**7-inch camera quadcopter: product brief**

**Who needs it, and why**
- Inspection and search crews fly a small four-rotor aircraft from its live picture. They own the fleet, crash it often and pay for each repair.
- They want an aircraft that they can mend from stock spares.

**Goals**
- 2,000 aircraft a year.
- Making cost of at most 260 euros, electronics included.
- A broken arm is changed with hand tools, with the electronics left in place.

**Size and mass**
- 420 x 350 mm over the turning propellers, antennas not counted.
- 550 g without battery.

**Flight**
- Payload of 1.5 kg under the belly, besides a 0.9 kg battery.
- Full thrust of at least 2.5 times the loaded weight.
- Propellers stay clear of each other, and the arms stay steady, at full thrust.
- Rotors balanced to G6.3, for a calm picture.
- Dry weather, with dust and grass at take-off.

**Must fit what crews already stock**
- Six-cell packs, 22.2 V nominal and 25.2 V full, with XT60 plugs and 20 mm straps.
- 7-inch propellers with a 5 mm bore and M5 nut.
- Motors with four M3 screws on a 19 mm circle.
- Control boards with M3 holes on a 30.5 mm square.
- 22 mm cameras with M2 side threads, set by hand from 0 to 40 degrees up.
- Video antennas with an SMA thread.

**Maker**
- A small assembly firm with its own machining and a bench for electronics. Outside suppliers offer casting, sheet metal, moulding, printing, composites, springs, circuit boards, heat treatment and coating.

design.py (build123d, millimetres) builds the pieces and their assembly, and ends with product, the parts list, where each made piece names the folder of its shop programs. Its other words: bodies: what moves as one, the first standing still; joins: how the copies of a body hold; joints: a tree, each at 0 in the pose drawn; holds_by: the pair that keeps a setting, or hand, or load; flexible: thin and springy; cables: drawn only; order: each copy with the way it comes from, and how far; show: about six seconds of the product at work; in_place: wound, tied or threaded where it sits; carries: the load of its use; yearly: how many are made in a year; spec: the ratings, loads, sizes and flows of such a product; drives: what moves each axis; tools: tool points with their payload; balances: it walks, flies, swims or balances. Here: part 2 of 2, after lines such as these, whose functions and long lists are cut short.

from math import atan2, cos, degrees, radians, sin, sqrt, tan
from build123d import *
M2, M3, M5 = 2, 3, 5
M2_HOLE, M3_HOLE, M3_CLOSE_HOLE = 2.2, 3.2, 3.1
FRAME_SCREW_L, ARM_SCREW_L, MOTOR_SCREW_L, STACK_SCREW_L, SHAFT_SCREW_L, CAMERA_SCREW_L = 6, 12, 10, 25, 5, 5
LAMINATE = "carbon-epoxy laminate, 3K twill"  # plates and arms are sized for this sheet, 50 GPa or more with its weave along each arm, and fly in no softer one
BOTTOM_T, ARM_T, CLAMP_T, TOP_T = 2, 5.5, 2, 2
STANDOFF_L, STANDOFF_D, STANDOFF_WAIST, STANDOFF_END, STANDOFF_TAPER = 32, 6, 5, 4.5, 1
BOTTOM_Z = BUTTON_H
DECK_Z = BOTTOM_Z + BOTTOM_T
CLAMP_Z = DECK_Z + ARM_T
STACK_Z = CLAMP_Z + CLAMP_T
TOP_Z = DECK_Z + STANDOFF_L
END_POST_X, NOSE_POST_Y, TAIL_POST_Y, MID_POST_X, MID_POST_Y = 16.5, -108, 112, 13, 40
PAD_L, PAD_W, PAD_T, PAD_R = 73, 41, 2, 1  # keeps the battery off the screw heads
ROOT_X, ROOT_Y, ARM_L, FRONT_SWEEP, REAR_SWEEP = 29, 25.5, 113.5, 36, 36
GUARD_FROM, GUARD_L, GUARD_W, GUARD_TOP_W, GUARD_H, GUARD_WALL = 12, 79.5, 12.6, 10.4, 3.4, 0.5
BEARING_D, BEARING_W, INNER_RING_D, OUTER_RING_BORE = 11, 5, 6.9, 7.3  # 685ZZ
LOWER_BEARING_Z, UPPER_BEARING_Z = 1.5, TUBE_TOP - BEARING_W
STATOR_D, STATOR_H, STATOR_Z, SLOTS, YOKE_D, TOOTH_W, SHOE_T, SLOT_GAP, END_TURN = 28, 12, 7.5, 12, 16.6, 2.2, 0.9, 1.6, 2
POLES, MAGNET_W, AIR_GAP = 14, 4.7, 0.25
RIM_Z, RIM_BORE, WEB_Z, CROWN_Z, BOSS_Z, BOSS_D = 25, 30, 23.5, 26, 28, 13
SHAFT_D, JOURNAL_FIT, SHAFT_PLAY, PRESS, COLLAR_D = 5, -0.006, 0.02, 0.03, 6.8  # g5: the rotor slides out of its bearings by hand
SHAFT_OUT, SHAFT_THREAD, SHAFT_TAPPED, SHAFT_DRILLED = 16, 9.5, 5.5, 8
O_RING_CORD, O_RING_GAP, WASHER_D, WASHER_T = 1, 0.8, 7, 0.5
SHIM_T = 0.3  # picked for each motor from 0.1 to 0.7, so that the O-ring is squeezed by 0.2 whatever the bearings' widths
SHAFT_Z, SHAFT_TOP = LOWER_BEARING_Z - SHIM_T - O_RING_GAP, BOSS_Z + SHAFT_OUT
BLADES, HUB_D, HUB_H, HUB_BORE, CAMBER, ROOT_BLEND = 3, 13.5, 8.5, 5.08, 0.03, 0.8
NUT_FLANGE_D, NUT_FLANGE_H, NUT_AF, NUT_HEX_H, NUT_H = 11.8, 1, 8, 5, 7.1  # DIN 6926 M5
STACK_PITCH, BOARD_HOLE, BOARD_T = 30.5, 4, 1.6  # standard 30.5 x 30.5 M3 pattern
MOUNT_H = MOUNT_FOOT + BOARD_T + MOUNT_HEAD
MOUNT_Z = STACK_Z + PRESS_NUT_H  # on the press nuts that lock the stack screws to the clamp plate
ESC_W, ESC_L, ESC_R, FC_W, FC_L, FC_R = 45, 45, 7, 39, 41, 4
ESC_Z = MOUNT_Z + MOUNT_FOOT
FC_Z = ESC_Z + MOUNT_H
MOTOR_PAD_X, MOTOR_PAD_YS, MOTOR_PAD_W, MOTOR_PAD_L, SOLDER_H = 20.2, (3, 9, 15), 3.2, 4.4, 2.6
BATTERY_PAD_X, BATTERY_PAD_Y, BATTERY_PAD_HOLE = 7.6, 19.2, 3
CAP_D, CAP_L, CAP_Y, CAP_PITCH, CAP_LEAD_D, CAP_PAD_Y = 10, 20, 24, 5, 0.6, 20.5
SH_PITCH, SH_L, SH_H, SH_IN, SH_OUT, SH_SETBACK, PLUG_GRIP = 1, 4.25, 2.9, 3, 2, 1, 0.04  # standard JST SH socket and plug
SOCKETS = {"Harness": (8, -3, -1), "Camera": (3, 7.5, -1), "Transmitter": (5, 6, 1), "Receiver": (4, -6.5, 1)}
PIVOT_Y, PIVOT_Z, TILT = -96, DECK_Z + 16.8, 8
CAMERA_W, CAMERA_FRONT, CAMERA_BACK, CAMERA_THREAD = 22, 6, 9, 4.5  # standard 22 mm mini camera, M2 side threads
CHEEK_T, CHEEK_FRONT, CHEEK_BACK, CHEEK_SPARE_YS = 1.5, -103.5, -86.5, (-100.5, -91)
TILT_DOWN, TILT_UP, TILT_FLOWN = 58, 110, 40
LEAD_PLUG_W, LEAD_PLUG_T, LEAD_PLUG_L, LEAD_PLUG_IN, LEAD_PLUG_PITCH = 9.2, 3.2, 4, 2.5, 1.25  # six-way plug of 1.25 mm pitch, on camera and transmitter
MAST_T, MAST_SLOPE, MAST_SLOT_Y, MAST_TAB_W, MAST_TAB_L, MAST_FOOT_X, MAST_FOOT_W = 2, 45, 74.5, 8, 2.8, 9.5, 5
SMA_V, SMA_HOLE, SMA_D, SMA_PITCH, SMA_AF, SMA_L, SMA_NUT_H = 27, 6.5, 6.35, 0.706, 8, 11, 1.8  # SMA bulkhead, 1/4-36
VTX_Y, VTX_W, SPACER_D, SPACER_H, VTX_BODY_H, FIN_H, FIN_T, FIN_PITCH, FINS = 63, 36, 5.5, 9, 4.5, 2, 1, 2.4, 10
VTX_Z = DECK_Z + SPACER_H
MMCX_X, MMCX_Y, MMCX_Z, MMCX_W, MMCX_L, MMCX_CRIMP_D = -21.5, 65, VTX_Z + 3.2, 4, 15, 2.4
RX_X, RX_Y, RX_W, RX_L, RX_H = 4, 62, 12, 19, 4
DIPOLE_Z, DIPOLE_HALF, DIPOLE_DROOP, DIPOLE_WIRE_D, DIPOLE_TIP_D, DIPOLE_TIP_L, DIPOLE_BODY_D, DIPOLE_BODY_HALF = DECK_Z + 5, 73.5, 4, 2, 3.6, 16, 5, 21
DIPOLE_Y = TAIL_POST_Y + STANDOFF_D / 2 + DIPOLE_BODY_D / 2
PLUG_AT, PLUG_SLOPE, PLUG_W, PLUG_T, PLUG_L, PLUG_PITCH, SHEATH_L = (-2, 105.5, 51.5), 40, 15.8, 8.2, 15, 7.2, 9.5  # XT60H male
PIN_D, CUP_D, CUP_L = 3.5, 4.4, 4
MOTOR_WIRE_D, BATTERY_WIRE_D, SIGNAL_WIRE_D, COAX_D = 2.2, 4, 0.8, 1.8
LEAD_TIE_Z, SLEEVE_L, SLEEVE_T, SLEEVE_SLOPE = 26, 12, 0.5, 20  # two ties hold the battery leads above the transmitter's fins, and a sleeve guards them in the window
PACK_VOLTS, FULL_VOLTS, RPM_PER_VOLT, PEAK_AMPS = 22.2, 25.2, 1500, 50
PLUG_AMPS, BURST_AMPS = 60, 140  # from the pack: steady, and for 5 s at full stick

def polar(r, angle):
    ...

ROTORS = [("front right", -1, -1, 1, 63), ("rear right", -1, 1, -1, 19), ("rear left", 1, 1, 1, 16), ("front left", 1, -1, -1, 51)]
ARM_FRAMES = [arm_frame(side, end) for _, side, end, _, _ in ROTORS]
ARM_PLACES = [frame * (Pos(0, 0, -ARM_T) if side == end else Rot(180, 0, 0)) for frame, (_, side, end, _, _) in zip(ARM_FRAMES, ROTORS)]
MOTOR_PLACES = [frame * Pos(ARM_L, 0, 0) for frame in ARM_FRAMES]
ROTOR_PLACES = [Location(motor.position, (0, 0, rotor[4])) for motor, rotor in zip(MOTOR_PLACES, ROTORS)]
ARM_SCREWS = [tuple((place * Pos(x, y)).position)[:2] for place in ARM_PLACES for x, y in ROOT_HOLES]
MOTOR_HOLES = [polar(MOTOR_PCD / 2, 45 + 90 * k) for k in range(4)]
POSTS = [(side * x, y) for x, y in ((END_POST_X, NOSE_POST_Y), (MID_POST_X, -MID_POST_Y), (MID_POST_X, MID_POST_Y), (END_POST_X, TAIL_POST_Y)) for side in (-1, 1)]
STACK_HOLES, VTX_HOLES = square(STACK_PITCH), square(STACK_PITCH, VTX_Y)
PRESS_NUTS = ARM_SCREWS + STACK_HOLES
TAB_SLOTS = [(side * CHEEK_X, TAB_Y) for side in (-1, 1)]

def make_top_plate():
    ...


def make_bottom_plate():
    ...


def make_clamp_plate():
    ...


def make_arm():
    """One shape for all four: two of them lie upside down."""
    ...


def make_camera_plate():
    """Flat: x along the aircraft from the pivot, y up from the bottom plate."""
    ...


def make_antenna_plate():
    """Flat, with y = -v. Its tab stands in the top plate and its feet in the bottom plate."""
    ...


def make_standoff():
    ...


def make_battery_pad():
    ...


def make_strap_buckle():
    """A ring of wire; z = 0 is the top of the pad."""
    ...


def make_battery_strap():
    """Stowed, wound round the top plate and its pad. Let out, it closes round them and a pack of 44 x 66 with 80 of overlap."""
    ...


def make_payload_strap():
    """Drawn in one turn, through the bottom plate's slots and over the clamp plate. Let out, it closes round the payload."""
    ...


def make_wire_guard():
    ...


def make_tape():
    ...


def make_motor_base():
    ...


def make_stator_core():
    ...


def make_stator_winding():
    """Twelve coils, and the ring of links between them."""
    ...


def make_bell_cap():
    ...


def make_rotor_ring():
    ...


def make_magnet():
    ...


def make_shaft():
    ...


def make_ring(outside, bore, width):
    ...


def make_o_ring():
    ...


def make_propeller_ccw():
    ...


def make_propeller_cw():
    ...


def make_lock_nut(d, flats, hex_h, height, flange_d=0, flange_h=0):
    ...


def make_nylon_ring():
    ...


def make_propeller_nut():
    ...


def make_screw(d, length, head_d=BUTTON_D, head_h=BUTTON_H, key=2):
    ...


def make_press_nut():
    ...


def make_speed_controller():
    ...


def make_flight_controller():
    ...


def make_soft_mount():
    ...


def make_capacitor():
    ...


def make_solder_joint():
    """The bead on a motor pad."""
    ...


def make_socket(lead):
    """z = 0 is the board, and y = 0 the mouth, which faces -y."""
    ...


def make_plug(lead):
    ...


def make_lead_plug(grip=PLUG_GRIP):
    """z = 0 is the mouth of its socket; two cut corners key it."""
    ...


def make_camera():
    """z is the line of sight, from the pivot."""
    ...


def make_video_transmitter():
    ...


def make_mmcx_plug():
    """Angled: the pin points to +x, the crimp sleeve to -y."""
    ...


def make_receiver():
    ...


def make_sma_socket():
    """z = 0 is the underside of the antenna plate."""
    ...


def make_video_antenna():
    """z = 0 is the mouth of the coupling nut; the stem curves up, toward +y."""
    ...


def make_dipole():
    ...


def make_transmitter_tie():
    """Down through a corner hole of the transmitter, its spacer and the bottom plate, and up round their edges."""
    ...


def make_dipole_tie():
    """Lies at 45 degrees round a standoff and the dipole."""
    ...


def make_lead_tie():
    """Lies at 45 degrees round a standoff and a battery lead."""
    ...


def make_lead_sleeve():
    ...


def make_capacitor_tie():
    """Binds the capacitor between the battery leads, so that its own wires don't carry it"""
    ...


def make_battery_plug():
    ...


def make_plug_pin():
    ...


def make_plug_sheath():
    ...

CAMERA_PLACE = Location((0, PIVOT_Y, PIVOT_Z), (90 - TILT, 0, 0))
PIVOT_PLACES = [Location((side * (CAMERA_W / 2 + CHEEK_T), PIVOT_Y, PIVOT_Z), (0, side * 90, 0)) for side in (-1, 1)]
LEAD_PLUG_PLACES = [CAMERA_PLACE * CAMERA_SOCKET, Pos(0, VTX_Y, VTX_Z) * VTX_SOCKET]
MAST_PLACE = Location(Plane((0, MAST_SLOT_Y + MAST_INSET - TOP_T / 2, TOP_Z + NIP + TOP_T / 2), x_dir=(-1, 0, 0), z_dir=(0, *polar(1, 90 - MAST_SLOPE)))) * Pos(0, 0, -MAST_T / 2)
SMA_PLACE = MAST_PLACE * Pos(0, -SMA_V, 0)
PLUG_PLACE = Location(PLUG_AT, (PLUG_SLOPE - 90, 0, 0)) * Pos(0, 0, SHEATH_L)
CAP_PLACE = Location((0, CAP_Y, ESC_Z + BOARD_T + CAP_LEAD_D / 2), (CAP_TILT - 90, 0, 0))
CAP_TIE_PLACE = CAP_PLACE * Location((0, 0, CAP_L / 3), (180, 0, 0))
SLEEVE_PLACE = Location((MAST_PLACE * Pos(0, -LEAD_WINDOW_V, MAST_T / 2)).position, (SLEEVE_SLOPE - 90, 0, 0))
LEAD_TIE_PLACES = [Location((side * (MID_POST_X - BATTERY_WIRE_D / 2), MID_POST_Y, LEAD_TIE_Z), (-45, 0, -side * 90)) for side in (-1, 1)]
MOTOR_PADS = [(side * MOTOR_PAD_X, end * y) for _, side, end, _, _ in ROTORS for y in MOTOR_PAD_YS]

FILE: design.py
SOCKET_PLACES = {lead: Location((x, end * (FC_L / 2 - SH_SETBACK), FC_Z + BOARD_T), (0, 0, 180 * (end > 0))) for lead, (_, x, end) in SOCKETS.items()}
HARNESS_PLACES = [Pos(SOCKETS["Harness"][1], SH_SETBACK - ESC_L / 2, ESC_Z + BOARD_T), SOCKET_PLACES["Harness"]]
STRAP_PLACE = Pos(0, 0, TOP_Z + TOP_T + PAD_T)
DOWN = Rot(180, 0, 0)

if __name__ == "__main__":
    arm, standoff, camera_plate, guard, tape = make_arm(), make_standoff(), make_camera_plate(), make_wire_guard(), make_tape()
    base, core, winding, cap, ring, magnet, shaft = make_motor_base(), make_stator_core(), make_stator_winding(), make_bell_cap(), make_rotor_ring(), make_magnet(), make_shaft()
    outer_ring, inner_ring = make_ring(BEARING_D, OUTER_RING_BORE, BEARING_W), make_ring(INNER_RING_D, SHAFT_D, BEARING_W)
    o_ring, washer, spacer = make_o_ring(), make_ring(WASHER_D, M3_HOLE, WASHER_T), make_ring(SPACER_D, M3_HOLE, SPACER_H)
    ccw, cw, mount, press_nut = make_propeller_ccw(), make_propeller_cw(), make_soft_mount(), make_press_nut()
    propeller_nut, nylon_ring, stack_nut = make_propeller_nut(), make_nylon_ring(), make_lock_nut(M3, 5.5, 2.4, 4)
    frame_screw, arm_screw, motor_screw, stack_screw, shaft_screw = (make_screw(M3, length) for length in (FRAME_SCREW_L, ARM_SCREW_L, MOTOR_SCREW_L, STACK_SCREW_L, SHAFT_SCREW_L))
    camera_screw, transmitter_tie, dipole_tie = make_screw(M2, CAMERA_SCREW_L, 4, 1.6, 1.5), make_transmitter_tie(), make_dipole_tie()
    lead_plug, plug_pin, lead_tie, solder_joint = make_lead_plug(), make_plug_pin(), make_lead_tie(), make_solder_joint()
    shim, harness_socket, harness_plug = make_ring(WASHER_D, SHAFT_D + 0.1, SHIM_T), make_socket("Harness"), make_plug("Harness")
    assembly = Compound(children=[
        Location((0, 0, BOTTOM_Z)) * make_bottom_plate(),  # Bottom plate-1
        Location((0, 0, CLAMP_Z)) * make_clamp_plate(),  # Clamp plate-1
        Location((0, 0, TOP_Z)) * make_top_plate(),  # Top plate-1
        *[place * arm for place in ARM_PLACES],  # Arm
        *[Pos(x, y, STACK_Z) * press_nut for x, y in PRESS_NUTS],  # Press nut
        *[Pos(x, y, BOTTOM_Z) * DOWN * arm_screw for x, y in ARM_SCREWS],  # Arm screw
        *[Pos(x, y, DECK_Z) * standoff for x, y in POSTS],  # Standoff
        *[Pos(x, y, BOTTOM_Z) * DOWN * frame_screw for x, y in POSTS],  # Frame screw
        *[Pos(x, y, TOP_Z + TOP_T) * frame_screw for x, y in POSTS],  # Frame screw
        Location((0, 0, TOP_Z + TOP_T)) * make_battery_pad(),  # Battery pad-1
        STRAP_PLACE * make_battery_strap(),  # Battery strap-1
        STRAP_PLACE * make_strap_buckle(),  # Strap buckle-1
        make_payload_strap(),  # Payload strap-1
        *[frame * Pos(GUARD_FROM, 0, 0) * guard for frame in ARM_FRAMES],  # Wire guard
        *[frame * Pos(GUARD_FROM, 0, 0) * tape for frame in ARM_FRAMES],  # Tape
        *[place * base for place in MOTOR_PLACES],  # Motor base
        *[place * core for place in MOTOR_PLACES],  # Stator core
        *[place * winding for place in MOTOR_PLACES],  # Stator winding
        *[place * Pos(0, 0, z) * outer_ring for place in MOTOR_PLACES for z in (LOWER_BEARING_Z, UPPER_BEARING_Z)],  # Bearing outer ring
        *[place * Pos(0, 0, z) * inner_ring for place in MOTOR_PLACES for z in (LOWER_BEARING_Z, UPPER_BEARING_Z)],  # Bearing inner ring
        *[place * Pos(x, y, -ARM_T) * DOWN * motor_screw for place in MOTOR_PLACES for x, y in MOTOR_HOLES],  # Motor screw
        *[place * cap for place in ROTOR_PLACES],  # Bell cap
        *[place * ring for place in ROTOR_PLACES],  # Rotor ring
        *[place * Rot(0, 0, 360 * k / POLES) * magnet for place in ROTOR_PLACES for k in range(POLES)],  # Magnet
        *[place * shaft for place in ROTOR_PLACES],  # Shaft
        *[place * Pos(0, 0, LOWER_BEARING_Z - SHIM_T) * shim for place in ROTOR_PLACES],  # Shaft shim
        *[place * Pos(0, 0, SHAFT_Z + O_RING_GAP / 2) * o_ring for place in ROTOR_PLACES],  # O-ring
        *[place * Pos(0, 0, SHAFT_Z - WASHER_T) * washer for place in ROTOR_PLACES],  # Shaft washer
        *[place * Pos(0, 0, SHAFT_Z - WASHER_T) * DOWN * shaft_screw for place in ROTOR_PLACES],  # Shaft screw
        *[place * Pos(0, 0, BOSS_Z) * ccw for place in ROTOR_PLACES[0::2]],  # Propeller CCW
        *[place * Pos(0, 0, BOSS_Z) * cw for place in ROTOR_PLACES[1::2]],  # Propeller CW
        *[place * Pos(0, 0, BOSS_Z + HUB_H) * propeller_nut for place in ROTOR_PLACES],  # Propeller nut
        *[place * Pos(0, 0, BOSS_Z + HUB_H) * nylon_ring for place in ROTOR_PLACES],  # Nylon ring
        *[Pos(x, y, CLAMP_Z) * DOWN * stack_screw for x, y in STACK_HOLES],  # Stack screw
        *[Pos(x, y, MOUNT_Z + level * MOUNT_H) * mount for level in (0, 1) for x, y in STACK_HOLES],  # Soft mount
        *[Pos(x, y, MOUNT_Z + 2 * MOUNT_H) * stack_nut for x, y in STACK_HOLES],  # Stack nut
        Location((0, 0, ESC_Z)) * make_speed_controller(),  # Speed controller-1
        Location((0, 0, FC_Z)) * make_flight_controller(),  # Flight controller-1
        *[Pos(x, y, ESC_Z + BOARD_T) * solder_joint for x, y in MOTOR_PADS],  # Solder joint
        *[place * harness_socket for place in HARNESS_PLACES],  # Harness socket
        *[place * harness_plug for place in HARNESS_PLACES],  # Harness plug
        SOCKET_PLACES["Camera"] * make_socket("Camera"),  # Camera socket-1
        SOCKET_PLACES["Camera"] * make_plug("Camera"),  # Camera plug-1
        SOCKET_PLACES["Transmitter"] * make_socket("Transmitter"),  # Transmitter socket-1
        SOCKET_PLACES["Transmitter"] * make_plug("Transmitter"),  # Transmitter plug-1
        SOCKET_PLACES["Receiver"] * make_socket("Receiver"),  # Receiver socket-1
        SOCKET_PLACES["Receiver"] * make_plug("Receiver"),  # Receiver plug-1
        CAP_PLACE * make_capacitor(),  # Capacitor-1
        CAP_TIE_PLACE * make_capacitor_tie(),  # Capacitor tie-1
        *[place * lead_tie for place in LEAD_TIE_PLACES],  # Lead tie
        SLEEVE_PLACE * make_lead_sleeve(),  # Lead sleeve-1
        *[Location(Plane.YZ) * Pos(PIVOT_Y, DECK_Z, x - CHEEK_T / 2) * camera_plate for x, _ in TAB_SLOTS],  # Camera plate
        CAMERA_PLACE * make_camera(),  # Camera-1
        *[place * camera_screw for place in PIVOT_PLACES],  # Camera screw
        Location((RX_X, RX_Y, DECK_Z)) * make_receiver(),  # Receiver-1
        *[Pos(x, y, DECK_Z) * spacer for x, y in VTX_HOLES],  # Spacer
        Location((0, VTX_Y, VTX_Z)) * make_video_transmitter(),  # Video transmitter-1
        *[Location((0, y, 0), (90, 180 * (x < 0), 0)) * transmitter_tie for x, y in VTX_HOLES],  # Transmitter tie
        *[place * lead_plug for place in LEAD_PLUG_PLACES],  # Lead plug
        Location((MMCX_X, MMCX_Y, MMCX_Z)) * make_mmcx_plug(),  # MMCX plug-1
        Location((MMCX_X, MMCX_Y - MMCX_W / 2, MMCX_Z), (90, 0, 0)) * make_ring(MMCX_CRIMP_D + 2 * SLEEVE_T, MMCX_CRIMP_D, MMCX_L - MMCX_W / 2),  # MMCX sleeve-1
        MAST_PLACE * make_antenna_plate(),  # Antenna plate-1
        SMA_PLACE * make_sma_socket(),  # SMA socket-1
        SMA_PLACE * Pos(0, 0, MAST_T) * make_lock_nut(SMA_D, SMA_AF, SMA_NUT_H, SMA_NUT_H),  # SMA nut-1
        SMA_PLACE * Pos(0, 0, MAST_T + SMA_NUT_H + 2) * make_video_antenna(),  # Video antenna-1
        Location((0, DIPOLE_Y, DIPOLE_Z)) * make_dipole(),  # Dipole-1
        *[Location((side * END_POST_X, TAIL_POST_Y + DIPOLE_BODY_D / 2, DIPOLE_Z), (0, side * 45, 0)) * dipole_tie for side in (-1, 1)],  # Dipole tie
        PLUG_PLACE * make_battery_plug(),  # Battery plug-1
        *[PLUG_PLACE * Pos(side * PLUG_PITCH / 2, 0, 0) * plug_pin for side in (-1, 1)],  # Plug pin
        PLUG_PLACE * make_plug_sheath(),  # Plug sheath-1
    ])


# ---- Wiring
def cable(d, finish, points, first_body="frame"):
    """A cable through points; at each it runs the way from the point before to the point after."""
    points = [Vector(p) for p in points]
    ways = [((points[min(k + 1, len(points) - 1)] - p).normalized() if k < len(points) - 1 else Vector()) + ((p - points[k - 1]).normalized() if k else Vector())
            for k, p in enumerate(points)]
    return {"d": d, "finish": finish, "through": [[first_body if k == 0 else "frame", [round(v, 2) for v in p], [round(v, 3) for v in way.normalized()]]
                                                  for k, (p, way) in enumerate(zip(points, ways))]}


def motor_lead(frame, side, end, lane):
    """From the winding, under the guard, and up in a loop to its pad; lane 0 ends nearest the middle."""
    across, lie, pad_z, pad_y = side * end * (lane - 1) * (MOTOR_WIRE_D + 0.1), MOTOR_WIRE_D / 2 + 0.05, ESC_Z + BOARD_T + MOTOR_WIRE_D / 2, MOTOR_PAD_YS[lane]
    on_arm = [(ARM_L - 10.6, across, 4.4), (ARM_L - 14.5, across, 2.2), *[(GUARD_FROM + x, across, lie) for x in (GUARD_L + 1, GUARD_L - 2, 6, 1)]]
    loop = [[(37.5, 23, 6.5), (35.5, 11, 3), (29, 3.6, 0.3)], [(35, 26, 5), (32.5, 17, 2), (27, 10.8, 0.2)], [(32.5, 28.5, 4), (29.3, 21.8, 1.3), (25.3, 17.2, 0.2)]][lane]
    return cable(MOTOR_WIRE_D, "black rubber", [(frame * Pos(*p)).position for p in on_arm] + [(side * x, end * y, pad_z - drop) for x, y, drop in [*loop, (MOTOR_PAD_X + 1, pad_y, 0)]])


def battery_lead(side):
    """From its pad along the capacitor to its tie, over the transmitter, through the sleeve and up to the plug."""
    pad_z, tie_x = ESC_Z + BOARD_T + BATTERY_WIRE_D / 2, MID_POST_X - (STANDOFF_WAIST + BATTERY_WIRE_D) / 2
    bound = (CAP_TIE_PLACE * Pos(side * BATTERY_PAD_X, (BATTERY_WIRE_D - CAP_LEAD_D) / 2, 0)).position
    sleeved = [(SLEEVE_PLACE * Pos(side * BATTERY_WIRE_D / 2, 0, z)).position for z in (-SLEEVE_L / 2 - 2, -SLEEVE_L / 4, SLEEVE_L / 4, SLEEVE_L / 2 + 1)]
    pin = [(PLUG_PLACE * Pos(side * PLUG_PITCH / 2, 0, z)).position for z in (-SHEATH_L - 2, -CUP_L)]
    return cable(BATTERY_WIRE_D, "#d8401e rubber" if side < 0 else "black rubber",
                 [(side * BATTERY_PAD_X, BATTERY_PAD_Y, pad_z), (side * BATTERY_PAD_X, 23, pad_z + 0.2), bound, (side * tie_x, MID_POST_Y, LEAD_TIE_Z), (side * 6.5, 52, 26.6), (side * 3, 66, 24.8),
                  *sleeved, (side * 2.6 - 0.6, 95.5, 37.5), *pin])


def in_socket(place, lead, way):
    """Two points of a wire on its way out of a plug of the stack."""
    return [(place * Pos((way - (SOCKETS[lead][0] - 1) / 2) * SH_PITCH, -SH_OUT - out, SH_H / 2)).position for out in (0, 2)]


def in_plug(place, way):
    """Two points of a wire on its way into a lead plug."""
    return [(place * Pos(LEAD_PLUG_PITCH * way, 0, LEAD_PLUG_L - LEAD_PLUG_IN + out)).position for out in (2.5, 0)]


RED, BLACK, YELLOW, WHITE, BLUE = "#c82820 plastic", "black plastic", "#e0c020 plastic", "white plastic", "#4878c8 plastic"
HARNESS = [cable(SIGNAL_WIRE_D, colour, [*low, (low[0].X, low[0].Y - 5.5, (low[0].Z + high[0].Z) / 2), high[1] - (0, 2, 0), high[0]])
           for k, colour in enumerate((BLACK, RED, BLUE, BLUE, BLUE, BLUE, WHITE, WHITE)) for low, high in [[in_socket(place, "Harness", k) for place in HARNESS_PLACES]]]
CAMERA_LEAD = [cable(SIGNAL_WIRE_D, colour, [*in_plug(LEAD_PLUG_PLACES[0], k - 1.5)[::-1], (1.4 * k + 1, -77, 28.5), (1.4 * k + 8, -69 + 0.5 * k, 33), (1.8 * k - 2, -61 + k, 33.5), (1.8 * k - 11, -51, 33),
                                             (1.4 * k + 3, -39 - 0.8 * k, 31), *in_socket(SOCKET_PLACES["Camera"], "Camera", k)[::-1]], "camera")  # the weave is slack for the tilt
               for k, colour in enumerate((RED, BLACK, YELLOW))]
VTX_LEAD = [cable(SIGNAL_WIRE_D, colour, [*in_socket(SOCKET_PLACES["Transmitter"], "Transmitter", 3 - k), (4.8 + 1.1 * k, 40, 32.5), (15, 60 - 1.4 * k, 31), (23.5, 68 - 1.4 * k, 26),
                                          (26, 70.3 - 1.3 * k, 18.5), *in_plug(LEAD_PLUG_PLACES[1], 1.5 - k)])
            for k, colour in enumerate((RED, BLACK, WHITE, YELLOW))]
RX_LEAD = [cable(SIGNAL_WIRE_D, colour, [*in_socket(SOCKET_PLACES["Receiver"], "Receiver", 3 - k), (-11.5 + 0.3 * k, 27 + 1.1 * k, 27.3), (-16.5, 27.5 + 1.1 * k, 23), (-15, 27.5 + 1.1 * k, 16.5), (-5, 33 + 1.1 * k, 9.5),
                                         (RX_X + 1.5 - k, 45, DECK_Z + 2), (RX_X + 1.5 - k, RX_Y - RX_L / 2, DECK_Z + 2)])
           for k, colour in enumerate((YELLOW, RED, WHITE, BLACK))]
VIDEO_COAX = cable(COAX_D, "black rubber", [(MMCX_X, MMCX_Y - MMCX_L, MMCX_Z), (MMCX_X, 41.5, MMCX_Z), (-19.4, 36.5, 15), (-14.4, 34.5, 13.4), (-9.5, 36.7, 11), (-7.3, 41.5, 8.3), (-7, 50, 5.5), (-6, 68, 5.5), (-1, 80, 6.3),
                                            *[(SMA_PLACE * Pos(0, 0, z)).position for z in (-9.5, -7)]])
DIPOLE_COAX = cable(COAX_D, "black rubber", [(RX_X, RX_Y + RX_L / 2, DECK_Z + 2), (RX_X, 84, DECK_Z + 1.5), (2, 97, DECK_Z + 2), (0, 106, DIPOLE_Z - 0.5), (0, DIPOLE_Y - 7, DIPOLE_Z)])


def copies(name, first=1, last=None):
    return [f"{name}-{k}" for k in range(first, (last or first) + 1)]


def propeller(n):
    return f"Propeller {'CCW' if n % 2 else 'CW'}-{(n + 1) // 2}"


def magnets(n):
    return copies("Magnet", POLES * (n - 1) + 1, POLES * n)


def put(what, way, travel):
    return {"put": what, "from": [round(v, 4) for v in way], "travel": travel}


ABOVE, BELOW, MAST_WAY = (0, 0, 1), (0, 0, -1), (0, *polar(1, 90 - MAST_SLOPE))


def motor_steps(n):
    """A motor is built on the bench, then screwed to its arm. Its rotor is balanced to G6.3 once the magnets' glue has cured, by putty inside the ring's skirt."""
    rotor = [{"put": [f"Bell cap-{n}"]}, put([f"Shaft-{n}"], BELOW, 25), put([f"Rotor ring-{n}"], BELOW, 25), put(magnets(n), BELOW, 25)]
    motor = [{"put": [f"Motor base-{n}"]}, put([f"Bearing outer ring-{2 * n - 1}", f"Bearing inner ring-{2 * n - 1}"], BELOW, 10),
             put([f"Bearing outer ring-{2 * n}", f"Bearing inner ring-{2 * n}"], ABOVE, 10), put([f"Stator core-{n}", f"Stator winding-{n}"], ABOVE, 20),
             {"group": f"rotor {n}", "steps": rotor}, put([f"@rotor {n}"], ABOVE, 30),
             put([f"Shaft shim-{n}"], BELOW, 5), put([f"O-ring-{n}"], BELOW, 5), put([f"Shaft washer-{n}"], BELOW, 5), put([f"Shaft screw-{n}"], BELOW, 10)]
    return [{"group": f"motor {n}", "steps": motor}, put([f"@motor {n}"], ABOVE, 20), put(copies("Motor screw", 4 * n - 3, 4 * n), BELOW, 15)]


def board_steps(board, first, sockets):
    """The board comes with its sockets; the soft mounts are pushed into its holes, and it slides down the stack screws."""
    return [{"group": board, "steps": [{"put": [f"{board}-1"]}, put(sockets, ABOVE, 5), put(copies("Soft mount", first, first + 3), BELOW, 10)]}, put([f"@{board}"], ABOVE, 30)]


CARBON, BLACK_ANODISED, BLACK_PAINT = "#17181a plastic", "#1c1d20 anodised aluminium", "#1c1d20 paint"

STATOR, PIGTAIL = f"wound stator 2812, 12 slots, {RPM_PER_VOLT} rpm/V, {FULL_VOLTS} V {PEAK_AMPS} A", "SMA bulkhead socket, on RG178 pigtail"
XT60, MMCX = f"XT60H male battery plug {PLUG_AMPS} A with sheath", "MMCX angled plug, on RG178 pigtail"
STRAP, LOCK_NUT = "hook-and-loop battery strap 20 x 300 with buckle", "flanged nylon-insert lock nut DIN 6926 M5"
FC_SOCKETS = ["Harness socket-2", "Camera socket-1", "Transmitter socket-1", "Receiver socket-1"]
PATCH = "with thread-lock patch"  # every screw that has no lock nut; it can be undone and tightened again
MOTORS = range(1, len(ROTORS) + 1)


def thread(male, d, pitch, start, end):
    return {"male": male, "d": d, "pitch": pitch, "from": list(start), "to": list(end)}


product = {
    "name": "7-inch FPV quadcopter",
    "yearly": 2000,
    "pieces": {
        "Bottom plate": {"folder": "bottom_plate", "material": LAMINATE, "finish": CARBON},
        "Clamp plate": {"folder": "clamp_plate", "material": LAMINATE, "finish": CARBON},
        "Top plate": {"folder": "top_plate", "material": LAMINATE, "finish": CARBON},
        "Arm": {"folder": "arm", "material": LAMINATE, "finish": CARBON},
        "Camera plate": {"folder": "camera_plate", "material": LAMINATE, "finish": CARBON},
        "Antenna plate": {"folder": "antenna_plate", "material": LAMINATE, "finish": CARBON},
        "Standoff": {"folder": "standoff", "material": "aluminium 6061-T6", "finish": BLACK_ANODISED},
        "Battery pad": {"folder": "battery_pad", "material": "rubber", "finish": "#2e3133 rubber"},
        "Wire guard": {"folder": "wire_guard", "material": "PVC", "finish": "#26292b plastic"},
        "Motor base": {"folder": "motor_base", "material": "aluminium 7075-T6", "finish": BLACK_ANODISED},
        "Bell cap": {"folder": "bell_cap", "material": "aluminium 7075-T6", "finish": BLACK_ANODISED},
        "Rotor ring": {"folder": "rotor_ring", "material": "structural steel S355", "finish": BLACK_PAINT},
        "Shaft": {"folder": "shaft", "material": "stainless steel 420", "finish": "stainless steel",
                  "threads": [thread(True, M5, 0.8, (0, 0, SHAFT_TOP), (0, 0, SHAFT_TOP - SHAFT_THREAD)), thread(False, M3, 0.5, (0, 0, SHAFT_Z), (0, 0, SHAFT_Z + SHAFT_TAPPED))]},
        "Propeller CCW": {"folder": "propeller_ccw", "material": "PC", "finish": "#0c0c16 plastic"},
        "Propeller CW": {"folder": "propeller_cw", "material": "PC", "finish": "#0c0c16 plastic"},
        "Soft mount": {"folder": "soft_mount", "material": "silicone", "finish": "#f07010 rubber"},
        "Speed controller": {"folder": "speed_controller", "material": "FR4", "finish": "black plastic"},
        "Flight controller": {"folder": "flight_controller", "material": "FR4", "finish": "black plastic"},
        "Stator core": {"bought": STATOR, "material": "electrical steel M270-35A", "finish": "#4a5038 paint", "grams": 22},
        "Stator winding": {"bought": STATOR, "material": "copper", "finish": "copper", "grams": 12},
        "Magnet": {"bought": "arc magnet N52H 12 x 4.7 x 1.13", "material": "neodymium", "finish": "nickel", "grams": 0.48},
        "Bearing outer ring": {"bought": "BEARING 685", "grams": 1.3},
        "Bearing inner ring": {"bought": "BEARING 685", "grams": 0.6},
        "O-ring": {"bought": "ORING 5x1"},
        "Shaft shim": {"bought": f"shim ring 5 x 7 x {SHIM_T}", "material": "brass", "finish": "brass", "grams": 0.05},
        "Shaft washer": {"bought": "ISO7089 M3"},
        "Shaft screw": {"bought": f"ISO7380 M3x{SHAFT_SCREW_L} {PATCH}"},
        "Motor screw": {"bought": f"ISO7380 M3x{MOTOR_SCREW_L} {PATCH}", "finish": "blackened steel"},
        "Arm screw": {"bought": f"ISO7380 M3x{ARM_SCREW_L} {PATCH}", "finish": "blackened steel"},
        "Frame screw": {"bought": f"ISO7380 M3x{FRAME_SCREW_L} {PATCH}", "finish": "blackened steel"},
        "Stack screw": {"bought": f"ISO7380 M3x{STACK_SCREW_L}", "finish": "blackened steel"},
        "Camera screw": {"bought": f"ISO7045 M2x{CAMERA_SCREW_L} {PATCH}", "finish": "blackened steel"},
        "Press nut": {"bought": "CLINCH M3", "finish": "blackened steel"},  # a broaching nut with a knurled shank, as laminate needs
        "Stack nut": {"bought": "ISO10511 M3", "finish": "blackened steel"},
        "Propeller nut": {"bought": LOCK_NUT, "material": "steel", "finish": "chrome", "grams": 2, "threads": [thread(False, M5, 0.8, (0, 0, 0), (0, 0, NUT_HEX_H))]},
        "Nylon ring": {"bought": LOCK_NUT, "material": "PA6", "finish": "#3c46a8 plastic", "grams": 0.03},
        "Battery strap": {"bought": STRAP, "material": "fabric", "finish": "#26282a fabric", "grams": 5, "flexible": True},
        "Strap buckle": {"bought": STRAP, "material": "steel", "finish": "chrome", "grams": 1},
        "Payload strap": {"bought": "double-sided hook-and-loop strap 20 x 400", "material": "fabric", "finish": "#26282a fabric", "grams": 7, "flexible": True},
        **{f"{lead} socket": {"bought": f"JST SH socket SM{ways:02}B-SRSS-TB", "material": "PA6", "finish": "#e8e0c8 plastic", "grams": 0.1} for lead, (ways, _, _) in SOCKETS.items()},
        **{f"{lead} plug": {"bought": f"JST SH crimp plug SHR-{ways:02}V-S-B", "material": "PBT", "finish": WHITE, "grams": 0.05} for lead, (ways, _, _) in SOCKETS.items()},
        "Solder joint": {"bought": "solder SAC305", "material": "tin", "finish": "chrome", "grams": 0.15},
        "Lead tie": {"bought": "cable tie 1.8 x 60", "material": "PA6", "finish": "black plastic", "grams": 0.1, "flexible": True},
        "Lead sleeve": {"bought": "heat-shrink sleeve 9.5 mm", "material": "HDPE", "finish": "black plastic", "grams": 0.15, "flexible": True},
        "Capacitor": {"bought": "low-ESR capacitor 1000 uF 35 V, 10 x 20", "material": "aluminium", "finish": "black plastic", "grams": 3},
        "Camera": {"bought": "low-light FPV camera 22 x 22, 1200 TVL, M12 lens 2.1 mm, 4.6 to 20 V 0.6 W, brass M2 inserts", "material": "ABS", "finish": "black plastic", "grams": 12.2,
                   "threads": [thread(False, M2, 0.4, (side * CAMERA_W / 2, 0, 0), (side * (CAMERA_W / 2 - CAMERA_THREAD), 0, 0)) for side in (-1, 1)]},
        "Video transmitter": {"bought": "video transmitter 5.8 GHz 2.5 W with heat sink, 7 to 26 V", "material": "aluminium", "finish": BLACK_ANODISED, "grams": 16},
        "Receiver": {"bought": "radio receiver 915 MHz in heat-shrink with foam tape, 5 V 0.3 W", "material": "FR4", "finish": "black plastic", "grams": 1.5},
        "Spacer": {"bought": "nylon spacer 5.5 x 3.2 x 9", "material": "PA6", "finish": "black plastic", "grams": 0.2},
        "Transmitter tie": {"bought": "cable tie 1.8 x 100", "material": "PA6", "finish": "black plastic", "grams": 0.1, "flexible": True},
        "Dipole tie": {"bought": "cable tie 1.8 x 60", "material": "PA6", "finish": "black plastic", "grams": 0.1, "flexible": True},
        "Capacitor tie": {"bought": "cable tie 1.8 x 100", "material": "PA6", "finish": "black plastic", "grams": 0.1, "flexible": True},
        "Lead plug": {"bought": "crimp plug, six ways, 1.25 mm pitch", "material": "PA6", "finish": WHITE, "grams": 0.1},
        "Tape": {"bought": "PVC tape 17 mm", "material": "PVC", "finish": "#202224 plastic", "grams": 0.3, "flexible": True},
        "MMCX plug": {"bought": MMCX, "material": "brass", "finish": "brass", "grams": 1},
        "MMCX sleeve": {"bought": MMCX, "material": "HDPE", "finish": "black plastic", "grams": 0.05},
        "SMA socket": {"bought": PIGTAIL, "material": "brass", "finish": "brass", "grams": 2.5, "threads": [thread(True, SMA_D, SMA_PITCH, (0, 0, SMA_L), (0, 0, 1))]},
        "SMA nut": {"bought": "SMA nut 1/4-36 with toothed washer", "material": "brass", "finish": "brass", "grams": 0.4,  # drawn as one
                    "threads": [thread(False, SMA_D, SMA_PITCH, (0, 0, 0), (0, 0, SMA_NUT_H))]},
        "Video antenna": {"bought": "video antenna 5.8 GHz, 150 mm, SMA", "material": "ABS", "finish": "#222426 plastic", "grams": 10,
                          "threads": [thread(False, SMA_D, SMA_PITCH, (0, 0, 0), (0, 0, SMA_L - MAST_T - SMA_NUT_H - 2))]},
        "Dipole": {"bought": "T-dipole antenna 915 MHz", "material": "TPU", "finish": "black plastic", "grams": 3.5},
        "Battery plug": {"bought": XT60, "material": "PA6", "finish": "#f2d23c plastic", "grams": 1.1},
        "Plug pin": {"bought": XT60, "material": "brass", "finish": "brass", "grams": 1.2},
        "Plug sheath": {"bought": XT60, "material": "PA6", "finish": "#45484a plastic", "grams": 0.8},
    },
    "bodies": {
        "frame": ["Bottom plate-1"],
        **{f"{ROTORS[n - 1][0]} rotor": [f"Bell cap-{n}", f"Rotor ring-{n}", f"Shaft-{n}", f"Shaft shim-{n}", f"O-ring-{n}", f"Shaft washer-{n}", f"Shaft screw-{n}", propeller(n),
                                         f"Propeller nut-{n}", f"Nylon ring-{n}", *copies("Bearing inner ring", 2 * n - 1, 2 * n), *magnets(n)] for n in MOTORS},
        "camera": ["Camera-1", "Lead plug-1", *copies("Camera screw", 1, 2)],
    },
    "joins": [
        *[[nut, "Clamp plate-1", "press"] for nut in copies("Press nut", 1, len(PRESS_NUTS))],
        *[join for n in MOTORS for join in (
            [f"Stator core-{n}", f"Motor base-{n}", "glue"], [f"Bearing outer ring-{2 * n - 1}", f"Motor base-{n}", "press"], [f"Bearing outer ring-{2 * n}", f"Motor base-{n}", "press"],
            # the inner rings are a close sliding fit, held between the shaft's collar and the O-ring
            [f"Bearing inner ring-{2 * n - 1}", f"Shaft-{n}", "press"], [f"Bearing inner ring-{2 * n}", f"Shaft-{n}", "press"],
            # the magnets are bonded to the ring and between the cap's teeth, so the nut's torque doesn't hang on the ring's press fit
            [f"Shaft-{n}", f"Bell cap-{n}", "press"], [f"Rotor ring-{n}", f"Bell cap-{n}", "press"], *[[magnet, f"{seat}-{n}", "glue"] for magnet in magnets(n) for seat in ("Rotor ring", "Bell cap")],
            [f"Wire guard-{n}", f"Arm-{n}", "glue"], [f"Tape-{n}", f"Arm-{n}", "glue"], [f"Transmitter tie-{n}", "Video transmitter-1", "tie"], [f"Transmitter tie-{n}", "Bottom plate-1", "tie"])],
        *[join for n in (1, 2) for join in ([f"Dipole tie-{n}", "Dipole-1", "tie"], [f"Dipole tie-{n}", f"Standoff-{6 + n}", "tie"], [f"Lead tie-{n}", f"Standoff-{4 + n}", "tie"])],
        *[[piece, "Speed controller-1", "solder"] for piece in ["Harness socket-1", *copies("Solder joint", 1, len(MOTOR_PADS))]],
        *[[socket, "Flight controller-1", "solder"] for socket in FC_SOCKETS], ["Battery strap-1", "Top plate-1", "tie"], ["Payload strap-1", "Clamp plate-1", "tie"],
        ["Capacitor-1", "Speed controller-1", "solder"], ["Capacitor tie-1", "Capacitor-1", "tie"],
        # pad, receiver, guards and tape are self-adhesive and peel off
        ["Battery pad-1", "Top plate-1", "glue"], ["Receiver-1", "Bottom plate-1", "glue"],
        # these plugs click into their sockets and pull out by hand
        ["MMCX plug-1", "Video transmitter-1", "press"], ["Lead plug-1", "Camera-1", "press"], ["Lead plug-2", "Video transmitter-1", "press"],
        *[[socket.replace("socket", "plug"), socket, "press"] for socket in ["Harness socket-1", *FC_SOCKETS]],
    ],
    "joints": [
        *[{"name": name, "type": "hinge", "on": "frame", "moves": f"{name} rotor", "at": list((place * Pos(0, 0, STATOR_Z + STATOR_H / 2)).position), "axis": [0, 0, 1]}
          for (name, *_), place in zip(ROTORS, MOTOR_PLACES)],
        {"name": "camera tilt", "type": "hinge", "on": "frame", "moves": "camera", "at": [0, PIVOT_Y, PIVOT_Z], "axis": [-1, 0, 0], "range": [-TILT_DOWN - TILT, TILT_UP - TILT],
         "holds_by": ["Camera plate-1", "Camera-1"]},
    ],
    # 1500 rpm/V gives 6.4 mN m an ampere: 0.2 N m at 31 A, 0.32 N m at 50 A. The propeller takes 0.29 N m at 21,500 rpm and gives 22 N;
    # that is 14.3 V of back-EMF and 45 A through 0.06 ohm, so full stick, capped at MOTOR_VOLTS, ends there on any pack.
    # A hover with pack and payload needs 7.6 N, 0.1 N m and 16 A in the bridge
    "drives": [{"joint": ROTORS[n - 1][0], "by": [f"Stator core-{n}", f"Rotor ring-{n}"], "rated": 0.2, "peak": 0.32, "speed": 129000, "brake": False} for n in MOTORS],
    "tools": [{"on": "Bottom plate-1", "at": [0, 0, BOTTOM_Z], "payload_kg": 1.5}],
    "balances": True,
    # Rails:  VBAT 22.2 V (25.2 V full) from a 6S pack on the XT60, by two 12 AWG leads to the speed controller: 26 A in a hover with the payload, 140 A at full stick.
    #         The flight controller reads the shunts, and turns the throttle back after 5 s above the plug's 60 A; the speed controller holds the same limit by itself. No fuse lies in this path, as it would drop the aircraft
    #         VBAT straight through the harness to the flight controller, 0.7 A on a sagged pack
    #         10 V 0.2 A and 3.3 V 50 mA on the speed controller, for its gate drivers and processors
    #         9 V 1.5 A and 5 V 1.5 A on the flight controller, of which the video transmitter takes 0.9 A and the camera 0.12 A
    #         4.7 V by one diode from 5 V and another from USB, for the receiver and the 3.3 V 0.5 A of processor and sensors
    # Motors: one bridge of the speed controller each, by three 18 AWG leads; back-EMF stands for an encoder, the bridge for a brake
    # Camera: 5 V, ground and video, from the flight controller's three-way socket at the front
    # Video transmitter: 9 V, ground, control and video from the five-way socket at the rear left; coax to the SMA socket
    # Receiver: 4.7 V, ground and a serial port from the four-way socket at the rear right; coax to the dipole
    # Harness: eight wires from the speed controller to the flight controller, plugged at both ends
    # Stop:   the handset's arming switch and the failsafe stop the bridges through the harness; the XT60 isolates
    "cables": [*[motor_lead(frame, side, end, lane) for frame, (_, side, end, _, _) in zip(ARM_FRAMES, ROTORS) for lane in range(3)],
               battery_lead(-1), battery_lead(1), *HARNESS, *CAMERA_LEAD, *VTX_LEAD, *RX_LEAD, VIDEO_COAX, DIPOLE_COAX],
    "order": [
        {"put": ["Clamp plate-1"]}, put(copies("Press nut", 1, len(PRESS_NUTS)), ABOVE, 5), put(copies("Stack screw", 1, 4), BELOW, 30),
        *[put([f"Arm-{n}"], Plane(frame).x_dir, 50) for n, frame in enumerate(ARM_FRAMES, 1)], put(["Bottom plate-1"], BELOW, 10), put(copies("Arm screw", 1, 8), BELOW, 15),
        put(copies("Standoff", 1, 8), ABOVE, 15), put(copies("Frame screw", 1, 8), BELOW, 10), {"put": ["Payload strap-1"], "in_place": "threaded"},
        *[step for n in MOTORS for step in motor_steps(n)],
        # The speed controller comes with its battery lead, sleeve and plug soldered on and tested; the antenna plate is later slipped over the plug
        *board_steps("Speed controller", 1, ["Harness socket-1"]), put(["Battery plug-1", "Plug sheath-1", *copies("Plug pin", 1, 2)], ABOVE, 10),
        put(["Capacitor-1"], ABOVE, 20), {"put": ["Capacitor tie-1"], "in_place": "tied"}, put(copies("Solder joint", 1, len(MOTOR_PADS)), ABOVE, 5),
        *board_steps("Flight controller", 5, FC_SOCKETS), put(copies("Stack nut", 1, 4), ABOVE, 10), put(copies("Harness plug", 1, 2), (0, -1, 0), 5),
        put(["Receiver-1"], ABOVE, 35), put(copies("Spacer", 1, 4), ABOVE, 35), put(["Video transmitter-1"], ABOVE, 30),
        {"put": copies("Transmitter tie", 1, 4), "in_place": "tied"}, put(["MMCX plug-1", "MMCX sleeve-1"], (-1, 0, 0), 5), put(["Lead plug-2"], (1, 0, 0), 5),
        put(["Transmitter plug-1", "Receiver plug-1"], (0, 1, 0), 4),
        {"group": "antenna mount", "steps": [{"put": ["Antenna plate-1"]}, put(["SMA socket-1"], [-v for v in MAST_WAY], 15), put(["SMA nut-1"], MAST_WAY, 12)]},
        put(["@antenna mount"], ABOVE, 40), {"put": ["Lead sleeve-1"], "in_place": "threaded"}, {"put": copies("Lead tie", 1, 2), "in_place": "tied"},
        {"group": "camera mount", "steps": [{"put": ["Camera-1"]}, put(["Camera plate-1"], (-1, 0, 0), 5), put(["Camera screw-1"], (-1, 0, 0), 8),
                                            put(["Camera plate-2"], (1, 0, 0), 5), put(["Camera screw-2"], (1, 0, 0), 8)]},
        put(["@camera mount"], ABOVE, 40), put(["Lead plug-1"], (0, *polar(1, -TILT)), 5), put(["Camera plug-1"], (0, -1, 0), 5),
        put(copies("Wire guard", 1, 4), ABOVE, 10), {"put": copies("Tape", 1, 4), "in_place": "wound"},
        put(["Top plate-1"], ABOVE, 10), put(copies("Frame screw", 9, 16), ABOVE, 10), put(["Battery pad-1"], ABOVE, 5),
        put(["Video antenna-1"], MAST_WAY, 10), put(["Dipole-1"], (0, 1, 0), 15), {"put": copies("Dipole tie", 1, 2), "in_place": "tied"},
        {"put": ["Battery strap-1"], "in_place": "wound"}, {"put": ["Strap buckle-1"], "in_place": "threaded"},
        put([propeller(n) for n in MOTORS], ABOVE, 20), *[put([f"Propeller nut-{n}", f"Nylon ring-{n}"], ABOVE, 10) for n in MOTORS],
    ],
    "show": [
        {"move": {"camera tilt": TILT_FLOWN - TILT}, "seconds": 1},
        {"move": {name: 360 * sense for name, _, _, sense, _ in ROTORS}, "seconds": 1.5},
        {"move": {name: 2520 * sense for name, _, _, sense, _ in ROTORS}, "seconds": 3, "steady": True},
        {"move": {"camera tilt": 0}, "seconds": 0.8},
    ],
    "carries": [{"on": ["Battery pad-1"], "newtons": 9}],  # the pack
    "spec": {"size": [420, 350, None], "grams": 550, "volts": PACK_VOLTS, "mates": [["Clamp plate-1", "holes 30.5"], ["Motor base-1", "PCD 19"]],
             "loads": [{"on": f"Motor base-{n}", "newtons": 22, "way": [0, 0, 1]} for n in (1, 2)]},  # thrust at full throttle, on a front and a rear arm
}
